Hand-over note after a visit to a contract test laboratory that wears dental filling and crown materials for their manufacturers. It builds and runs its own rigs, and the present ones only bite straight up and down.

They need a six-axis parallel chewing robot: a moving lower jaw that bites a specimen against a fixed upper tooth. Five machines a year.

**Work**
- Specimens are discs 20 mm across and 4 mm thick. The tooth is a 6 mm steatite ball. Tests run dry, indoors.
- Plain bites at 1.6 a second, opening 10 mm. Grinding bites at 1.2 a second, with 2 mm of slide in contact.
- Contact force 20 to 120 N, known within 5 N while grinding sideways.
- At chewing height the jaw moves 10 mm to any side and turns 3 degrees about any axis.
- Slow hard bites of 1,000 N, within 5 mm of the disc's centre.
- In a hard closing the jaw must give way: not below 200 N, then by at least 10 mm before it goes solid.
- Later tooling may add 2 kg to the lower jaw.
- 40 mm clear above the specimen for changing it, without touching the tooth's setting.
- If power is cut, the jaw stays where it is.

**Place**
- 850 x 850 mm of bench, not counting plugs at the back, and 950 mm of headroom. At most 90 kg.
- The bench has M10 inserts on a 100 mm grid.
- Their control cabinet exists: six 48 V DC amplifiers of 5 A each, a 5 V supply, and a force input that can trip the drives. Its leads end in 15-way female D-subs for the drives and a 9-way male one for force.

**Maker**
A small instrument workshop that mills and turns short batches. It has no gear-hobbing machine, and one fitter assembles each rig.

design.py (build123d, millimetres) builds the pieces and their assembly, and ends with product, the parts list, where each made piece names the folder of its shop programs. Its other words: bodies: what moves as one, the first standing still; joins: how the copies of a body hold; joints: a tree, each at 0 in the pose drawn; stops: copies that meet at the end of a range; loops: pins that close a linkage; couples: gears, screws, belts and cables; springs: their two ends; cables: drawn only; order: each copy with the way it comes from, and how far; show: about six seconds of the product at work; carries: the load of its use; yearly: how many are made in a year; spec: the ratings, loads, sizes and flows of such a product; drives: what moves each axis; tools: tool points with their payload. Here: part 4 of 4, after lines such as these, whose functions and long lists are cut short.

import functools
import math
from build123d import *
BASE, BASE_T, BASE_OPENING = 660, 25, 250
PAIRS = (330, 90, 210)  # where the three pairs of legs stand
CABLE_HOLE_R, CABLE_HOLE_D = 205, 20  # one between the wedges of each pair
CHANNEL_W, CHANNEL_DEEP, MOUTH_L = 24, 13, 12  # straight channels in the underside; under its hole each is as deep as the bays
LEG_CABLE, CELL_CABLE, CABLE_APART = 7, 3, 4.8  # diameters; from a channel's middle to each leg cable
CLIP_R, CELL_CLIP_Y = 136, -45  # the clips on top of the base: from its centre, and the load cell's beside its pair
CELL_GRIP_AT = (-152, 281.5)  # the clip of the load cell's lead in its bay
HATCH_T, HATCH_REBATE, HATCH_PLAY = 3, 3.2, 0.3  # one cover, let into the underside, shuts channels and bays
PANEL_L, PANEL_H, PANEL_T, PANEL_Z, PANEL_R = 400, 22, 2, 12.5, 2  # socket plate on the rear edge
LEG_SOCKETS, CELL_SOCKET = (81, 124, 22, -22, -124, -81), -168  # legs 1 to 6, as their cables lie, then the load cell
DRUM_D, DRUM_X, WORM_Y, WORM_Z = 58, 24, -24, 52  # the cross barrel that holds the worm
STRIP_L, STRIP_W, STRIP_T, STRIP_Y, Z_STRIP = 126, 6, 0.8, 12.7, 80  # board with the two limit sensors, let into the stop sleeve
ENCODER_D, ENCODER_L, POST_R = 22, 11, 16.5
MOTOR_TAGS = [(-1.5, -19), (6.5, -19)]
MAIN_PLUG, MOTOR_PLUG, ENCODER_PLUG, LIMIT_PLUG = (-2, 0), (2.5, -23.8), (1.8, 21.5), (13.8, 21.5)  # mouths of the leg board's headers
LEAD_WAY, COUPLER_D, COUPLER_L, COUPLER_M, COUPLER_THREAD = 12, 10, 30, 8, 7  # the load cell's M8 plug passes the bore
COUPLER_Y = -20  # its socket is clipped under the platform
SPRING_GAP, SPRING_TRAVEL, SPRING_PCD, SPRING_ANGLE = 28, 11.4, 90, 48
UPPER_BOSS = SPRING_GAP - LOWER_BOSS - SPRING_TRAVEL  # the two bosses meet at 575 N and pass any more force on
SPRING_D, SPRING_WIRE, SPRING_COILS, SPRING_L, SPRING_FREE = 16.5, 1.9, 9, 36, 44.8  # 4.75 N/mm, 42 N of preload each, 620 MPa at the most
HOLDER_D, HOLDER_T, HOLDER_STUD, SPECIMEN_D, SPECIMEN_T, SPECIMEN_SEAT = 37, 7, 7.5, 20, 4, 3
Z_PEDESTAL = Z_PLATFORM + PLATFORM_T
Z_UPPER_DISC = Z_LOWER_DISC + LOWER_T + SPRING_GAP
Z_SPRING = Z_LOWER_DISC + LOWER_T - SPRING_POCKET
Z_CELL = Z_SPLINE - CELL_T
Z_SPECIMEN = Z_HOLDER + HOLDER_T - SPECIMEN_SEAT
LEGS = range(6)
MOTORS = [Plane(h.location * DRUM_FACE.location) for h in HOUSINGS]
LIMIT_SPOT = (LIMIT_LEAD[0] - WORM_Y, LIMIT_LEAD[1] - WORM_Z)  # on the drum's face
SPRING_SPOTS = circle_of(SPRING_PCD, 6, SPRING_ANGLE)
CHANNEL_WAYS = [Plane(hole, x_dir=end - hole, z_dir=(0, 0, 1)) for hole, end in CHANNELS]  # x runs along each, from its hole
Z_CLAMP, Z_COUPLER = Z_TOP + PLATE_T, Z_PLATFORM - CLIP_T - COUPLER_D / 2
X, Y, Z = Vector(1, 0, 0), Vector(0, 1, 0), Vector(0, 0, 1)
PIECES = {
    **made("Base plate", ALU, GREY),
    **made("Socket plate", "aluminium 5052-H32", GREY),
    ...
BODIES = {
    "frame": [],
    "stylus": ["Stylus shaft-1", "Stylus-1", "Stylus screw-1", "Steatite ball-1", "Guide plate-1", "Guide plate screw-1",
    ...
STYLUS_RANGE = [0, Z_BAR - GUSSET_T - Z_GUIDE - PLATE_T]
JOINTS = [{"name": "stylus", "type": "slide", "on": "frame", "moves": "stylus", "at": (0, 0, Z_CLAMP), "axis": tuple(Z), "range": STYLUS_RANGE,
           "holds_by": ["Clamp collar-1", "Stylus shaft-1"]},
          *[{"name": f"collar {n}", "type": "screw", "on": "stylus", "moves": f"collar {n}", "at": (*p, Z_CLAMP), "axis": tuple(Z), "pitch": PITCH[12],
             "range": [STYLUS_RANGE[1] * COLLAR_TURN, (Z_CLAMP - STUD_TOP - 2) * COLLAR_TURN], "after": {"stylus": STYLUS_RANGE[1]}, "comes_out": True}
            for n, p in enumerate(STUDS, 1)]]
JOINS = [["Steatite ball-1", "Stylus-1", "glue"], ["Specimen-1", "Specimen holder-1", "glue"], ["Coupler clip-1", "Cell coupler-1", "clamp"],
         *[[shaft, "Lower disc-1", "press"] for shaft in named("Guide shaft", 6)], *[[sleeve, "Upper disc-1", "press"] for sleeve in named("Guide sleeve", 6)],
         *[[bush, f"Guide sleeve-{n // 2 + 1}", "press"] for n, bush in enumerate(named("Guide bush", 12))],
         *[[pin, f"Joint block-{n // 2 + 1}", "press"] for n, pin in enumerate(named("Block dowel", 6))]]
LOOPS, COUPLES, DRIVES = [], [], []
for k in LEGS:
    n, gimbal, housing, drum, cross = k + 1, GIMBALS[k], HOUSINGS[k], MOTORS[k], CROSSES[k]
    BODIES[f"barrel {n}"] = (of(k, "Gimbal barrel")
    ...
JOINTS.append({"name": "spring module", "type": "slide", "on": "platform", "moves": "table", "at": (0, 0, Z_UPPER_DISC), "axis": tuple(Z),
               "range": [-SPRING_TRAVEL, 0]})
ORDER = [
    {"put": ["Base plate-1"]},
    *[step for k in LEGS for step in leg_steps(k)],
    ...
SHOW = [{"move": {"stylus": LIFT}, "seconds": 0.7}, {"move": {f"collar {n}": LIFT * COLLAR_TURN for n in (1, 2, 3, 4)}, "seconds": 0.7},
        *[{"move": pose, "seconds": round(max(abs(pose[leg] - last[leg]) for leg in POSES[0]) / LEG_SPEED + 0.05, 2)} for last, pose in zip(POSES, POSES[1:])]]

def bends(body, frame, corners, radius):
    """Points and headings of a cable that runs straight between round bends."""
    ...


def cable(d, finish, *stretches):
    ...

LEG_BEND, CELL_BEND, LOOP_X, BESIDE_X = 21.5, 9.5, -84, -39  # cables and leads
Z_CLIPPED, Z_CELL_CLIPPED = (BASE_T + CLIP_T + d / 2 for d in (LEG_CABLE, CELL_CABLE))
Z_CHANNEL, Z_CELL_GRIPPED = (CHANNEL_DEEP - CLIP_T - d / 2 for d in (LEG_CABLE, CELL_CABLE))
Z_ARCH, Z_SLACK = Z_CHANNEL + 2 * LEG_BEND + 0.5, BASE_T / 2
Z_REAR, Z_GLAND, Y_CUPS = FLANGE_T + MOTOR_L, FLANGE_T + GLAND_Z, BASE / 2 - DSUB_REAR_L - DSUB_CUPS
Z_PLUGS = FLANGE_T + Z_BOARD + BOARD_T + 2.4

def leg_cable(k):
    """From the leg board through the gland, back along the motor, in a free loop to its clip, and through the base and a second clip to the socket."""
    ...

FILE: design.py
def leg_leads(k):
    """The motor's two wires, the encoder's lead and the limit sensors' lead, each round the leg board's rim to its plug.

    The sensors' lead is drawn through the housing before its contacts are pushed into their plug.
    """
    body, motor, pads = f"housing {k + 1}", MOTORS[k], Z_STRIP + 2.5 - WORM_Z
    wires = [cable(1.6, colour, bends(body, motor, [(*tag, Z_REAR + 4), (*tag, Z_REAR + 9), (MOTOR_PLUG[0] + pin, -36, Z_REAR + 9),
                                                    (MOTOR_PLUG[0] + pin, -36, Z_PLUGS), (MOTOR_PLUG[0] + pin, MOTOR_PLUG[1], Z_PLUGS)], 4.9))
             for tag, pin, colour in zip(MOTOR_TAGS, (-1.5, 1.5), ("red plastic", "black plastic"))]
    return [*wires,
            cable(2, "grey plastic", bends(body, motor, [(ENCODER_PLUG[0], ENCODER_D / 2, Z_REAR + 5), (ENCODER_PLUG[0], 32, Z_REAR + 5),
                                                         (ENCODER_PLUG[0], 32, Z_PLUGS), (*ENCODER_PLUG, Z_PLUGS)], 6.5)),
            cable(2, "grey plastic", bends(body, motor, [(LIMIT_SPOT[0], pads, -DRUM_X), (*LIMIT_SPOT, -DRUM_X), (*LIMIT_SPOT, Z_REAR - 3),
                                                         (LIMIT_PLUG[0], 29, Z_REAR + 9), (LIMIT_PLUG[0], 29, Z_PLUGS), (*LIMIT_PLUG, Z_PLUGS)], 6.5))]


def cell_leads():
    """The load cell's own lead ends in a plug under the platform. A second hangs from there, loops slack in the base's opening, and goes on to the socket."""
    pair, way, far, (x, y) = Plane(Rot(0, 0, PAIRS[2])), CHANNEL_WAYS[2], COUPLER_L + 20, CELL_GRIP_AT
    beside, low = (CHANNEL_W - CELL_CABLE - 0.4) / 2, HATCH_REBATE + CELL_CABLE / 2 + 0.1  # it lies on the cover, along the channel's outer wall
    slack = [(60, 40, 150), (60, 40, Z_SLACK), (-30, 0, Z_SLACK), (40, CELL_CLIP_Y, Z_SLACK), (100, CELL_CLIP_Y, Z_CELL_CLIPPED),
             (CLIP_R + 15, CELL_CLIP_Y, Z_CELL_CLIPPED), (CABLE_HOLE_R + 16, -28, BASE_T + 10)]
    channel = [(-6, 5.5, BASE_T + 10), (-6, 5.5, low), (10, beside, low), ((y - way.origin.Y - beside * way.y_dir.Y) / way.x_dir.Y, beside, low)]
    bay = [(x + 17, y, low), (x + 9, y, Z_CELL_GRIPPED), (CELL_SOCKET, y, Z_CELL_GRIPPED), (CELL_SOCKET, Y_CUPS - 20, Z_CELL_GRIPPED),
           (CELL_SOCKET, Y_CUPS - 8, PANEL_Z), (CELL_SOCKET, Y_CUPS, PANEL_Z)]
    return [cable(CELL_CABLE, "#c8c8c8 plastic", bends("table", Plane.XY, [(0, 0, Z_CELL), (0, 0, Z_UPPER_DISC - UPPER_BOSS)], 0),
                  bends("platform", Plane.XY, [(0, 0, Z_PEDESTAL), (0, 0, Z_COUPLER - 8), (far, 0, Z_COUPLER), (far, COUPLER_Y, Z_COUPLER),
                                               (COUPLER_L, COUPLER_Y, Z_COUPLER)], CELL_BEND)),
            cable(CELL_CABLE, "#c8c8c8 plastic",
                  bends("platform", Plane.XY, [(-COUPLER_L, COUPLER_Y, Z_COUPLER), (-far, COUPLER_Y, Z_COUPLER), (-far, COUPLER_Y, Z_COUPLER - 30)], CELL_BEND),
                  bends("frame", Plane.XY, [*map(pair.from_local_coords, slack), *map(way.from_local_coords, channel), *bay], CELL_BEND))]


product = {
    "name": "Six-axis chewing simulator",
    "yearly": 5,
    "pieces": PIECES,
    "bodies": BODIES,
    "joins": JOINS,
    "joints": JOINTS,
    "loops": LOOPS,
    "couples": COUPLES,
    "drives": DRIVES,
    # Each leg's hard stops, which it meets only if its sensors fail, are its nut against the stop ring and against the tip guide.
    "stops": [{"joint": "stylus", "at": STYLUS_RANGE[0], "between": ["Rod collar-1", "Top plate-1"]},
              {"joint": "stylus", "at": STYLUS_RANGE[1], "between": ["Guide plate-1", "Gusset-1"]},
              {"joint": "spring module", "at": -SPRING_TRAVEL, "between": ["Upper disc-1", "Lower disc-1"]},
              {"joint": "spring module", "at": 0, "between": ["Guide sleeve-1", "Shaft washer-7"]}],
    "springs": [{"copy": f"Module spring-{n + 1}", "from": ["platform", (*p, Z_SPRING)], "to": ["table", (*p, Z_SPRING + SPRING_L)]}
                for n, p in enumerate(SPRING_SPOTS)],
    "tools": [{"on": "Specimen holder-1", "at": (0, 0, Z_SPECIMEN + SPECIMEN_T), "payload_kg": 2}],

    # The cabinet (left out) holds the earthed 48 V 30 A and 5 V 2 A PELV supplies, six PWM amplifiers, each limited to 5 A behind a 6.3 A fuse, and
    # the controller. Its latching stop button, or the switch of the bench's guard, drops a contactor: this opens the 48 V rail, leaves the 5 V on, and
    # with its break contacts shorts each motor through 2.2 ohm, which stops a leg from full speed in about 2 mm.
    # Each leg has one DA-15 (5 A a pin) and one cable to its board: a screened motor pair of 0.75 mm2, and five pairs of 0.14 mm2 in a second screen.
    # Pins 1 + 9 and 2 + 10 are the motor, from its amplifier; 3 and 11 the 5 V rail (250 mA a leg); 4, 12 and 5, 13 and 7, 15 the encoder's A, B and
    # index as RS-422 pairs, to a counter; 6 and 14 the two limit sensors, to filtered inputs that brake the leg within 2 mm, as they do if a lead is open.
    # A resistor from pin 8 to 11 gives the leg's number, and no amplifier starts on another's. The screens end on the shell and on the motor's can.
    # A leg's home is the first index pulse past its lower sensor, at a distance noted once; the sensor repeats to 0.01 mm, and the pulses are 0.48 apart.
    # The load cell's bridge (5 V, 15 mA) has a DE-9 of the other gender and goes to a bridge amplifier, whose limit relay is in the contactor's circuit.
    # It drops at 350 N, or if the lead is open. The module has then given 3.5 mm and has 7.9 left; from full speed, with 25 ms for relay and contactor,
    # the platform stops in 3.8 mm, at 460 N. For hard bites a key switch raises that limit to 1.2 kN, and by its second pole holds the amplifiers
    # to 3 mm/s, from which a solid module stops under 1.5 kN. The motors' currents trip the drives too, at any force that the cell doesn't see.
    # Neither screw nor worm locks itself, but 1,000 N comes back through both as under 0.01 N m, which the brushes hold: there are no brakes.
    # Chewing leaves about 10 W of heat in each motor, which its flange and the gear housing give off: there are no fans.
    "cables": [*[leg_cable(k) for k in LEGS], *[lead for k in LEGS for lead in leg_leads(k)], *cell_leads()],
    "carries": [{"on": ["Specimen holder-1"], "newtons": 1000}],  # the hardest bite
    "order": ORDER,
    "show": SHOW,
    "spec": {"grams": 75000, "volts": 48,
             "loads": [{"on": "Stylus-1", "newtons": 1000, "way": tuple(Z)}]},
}
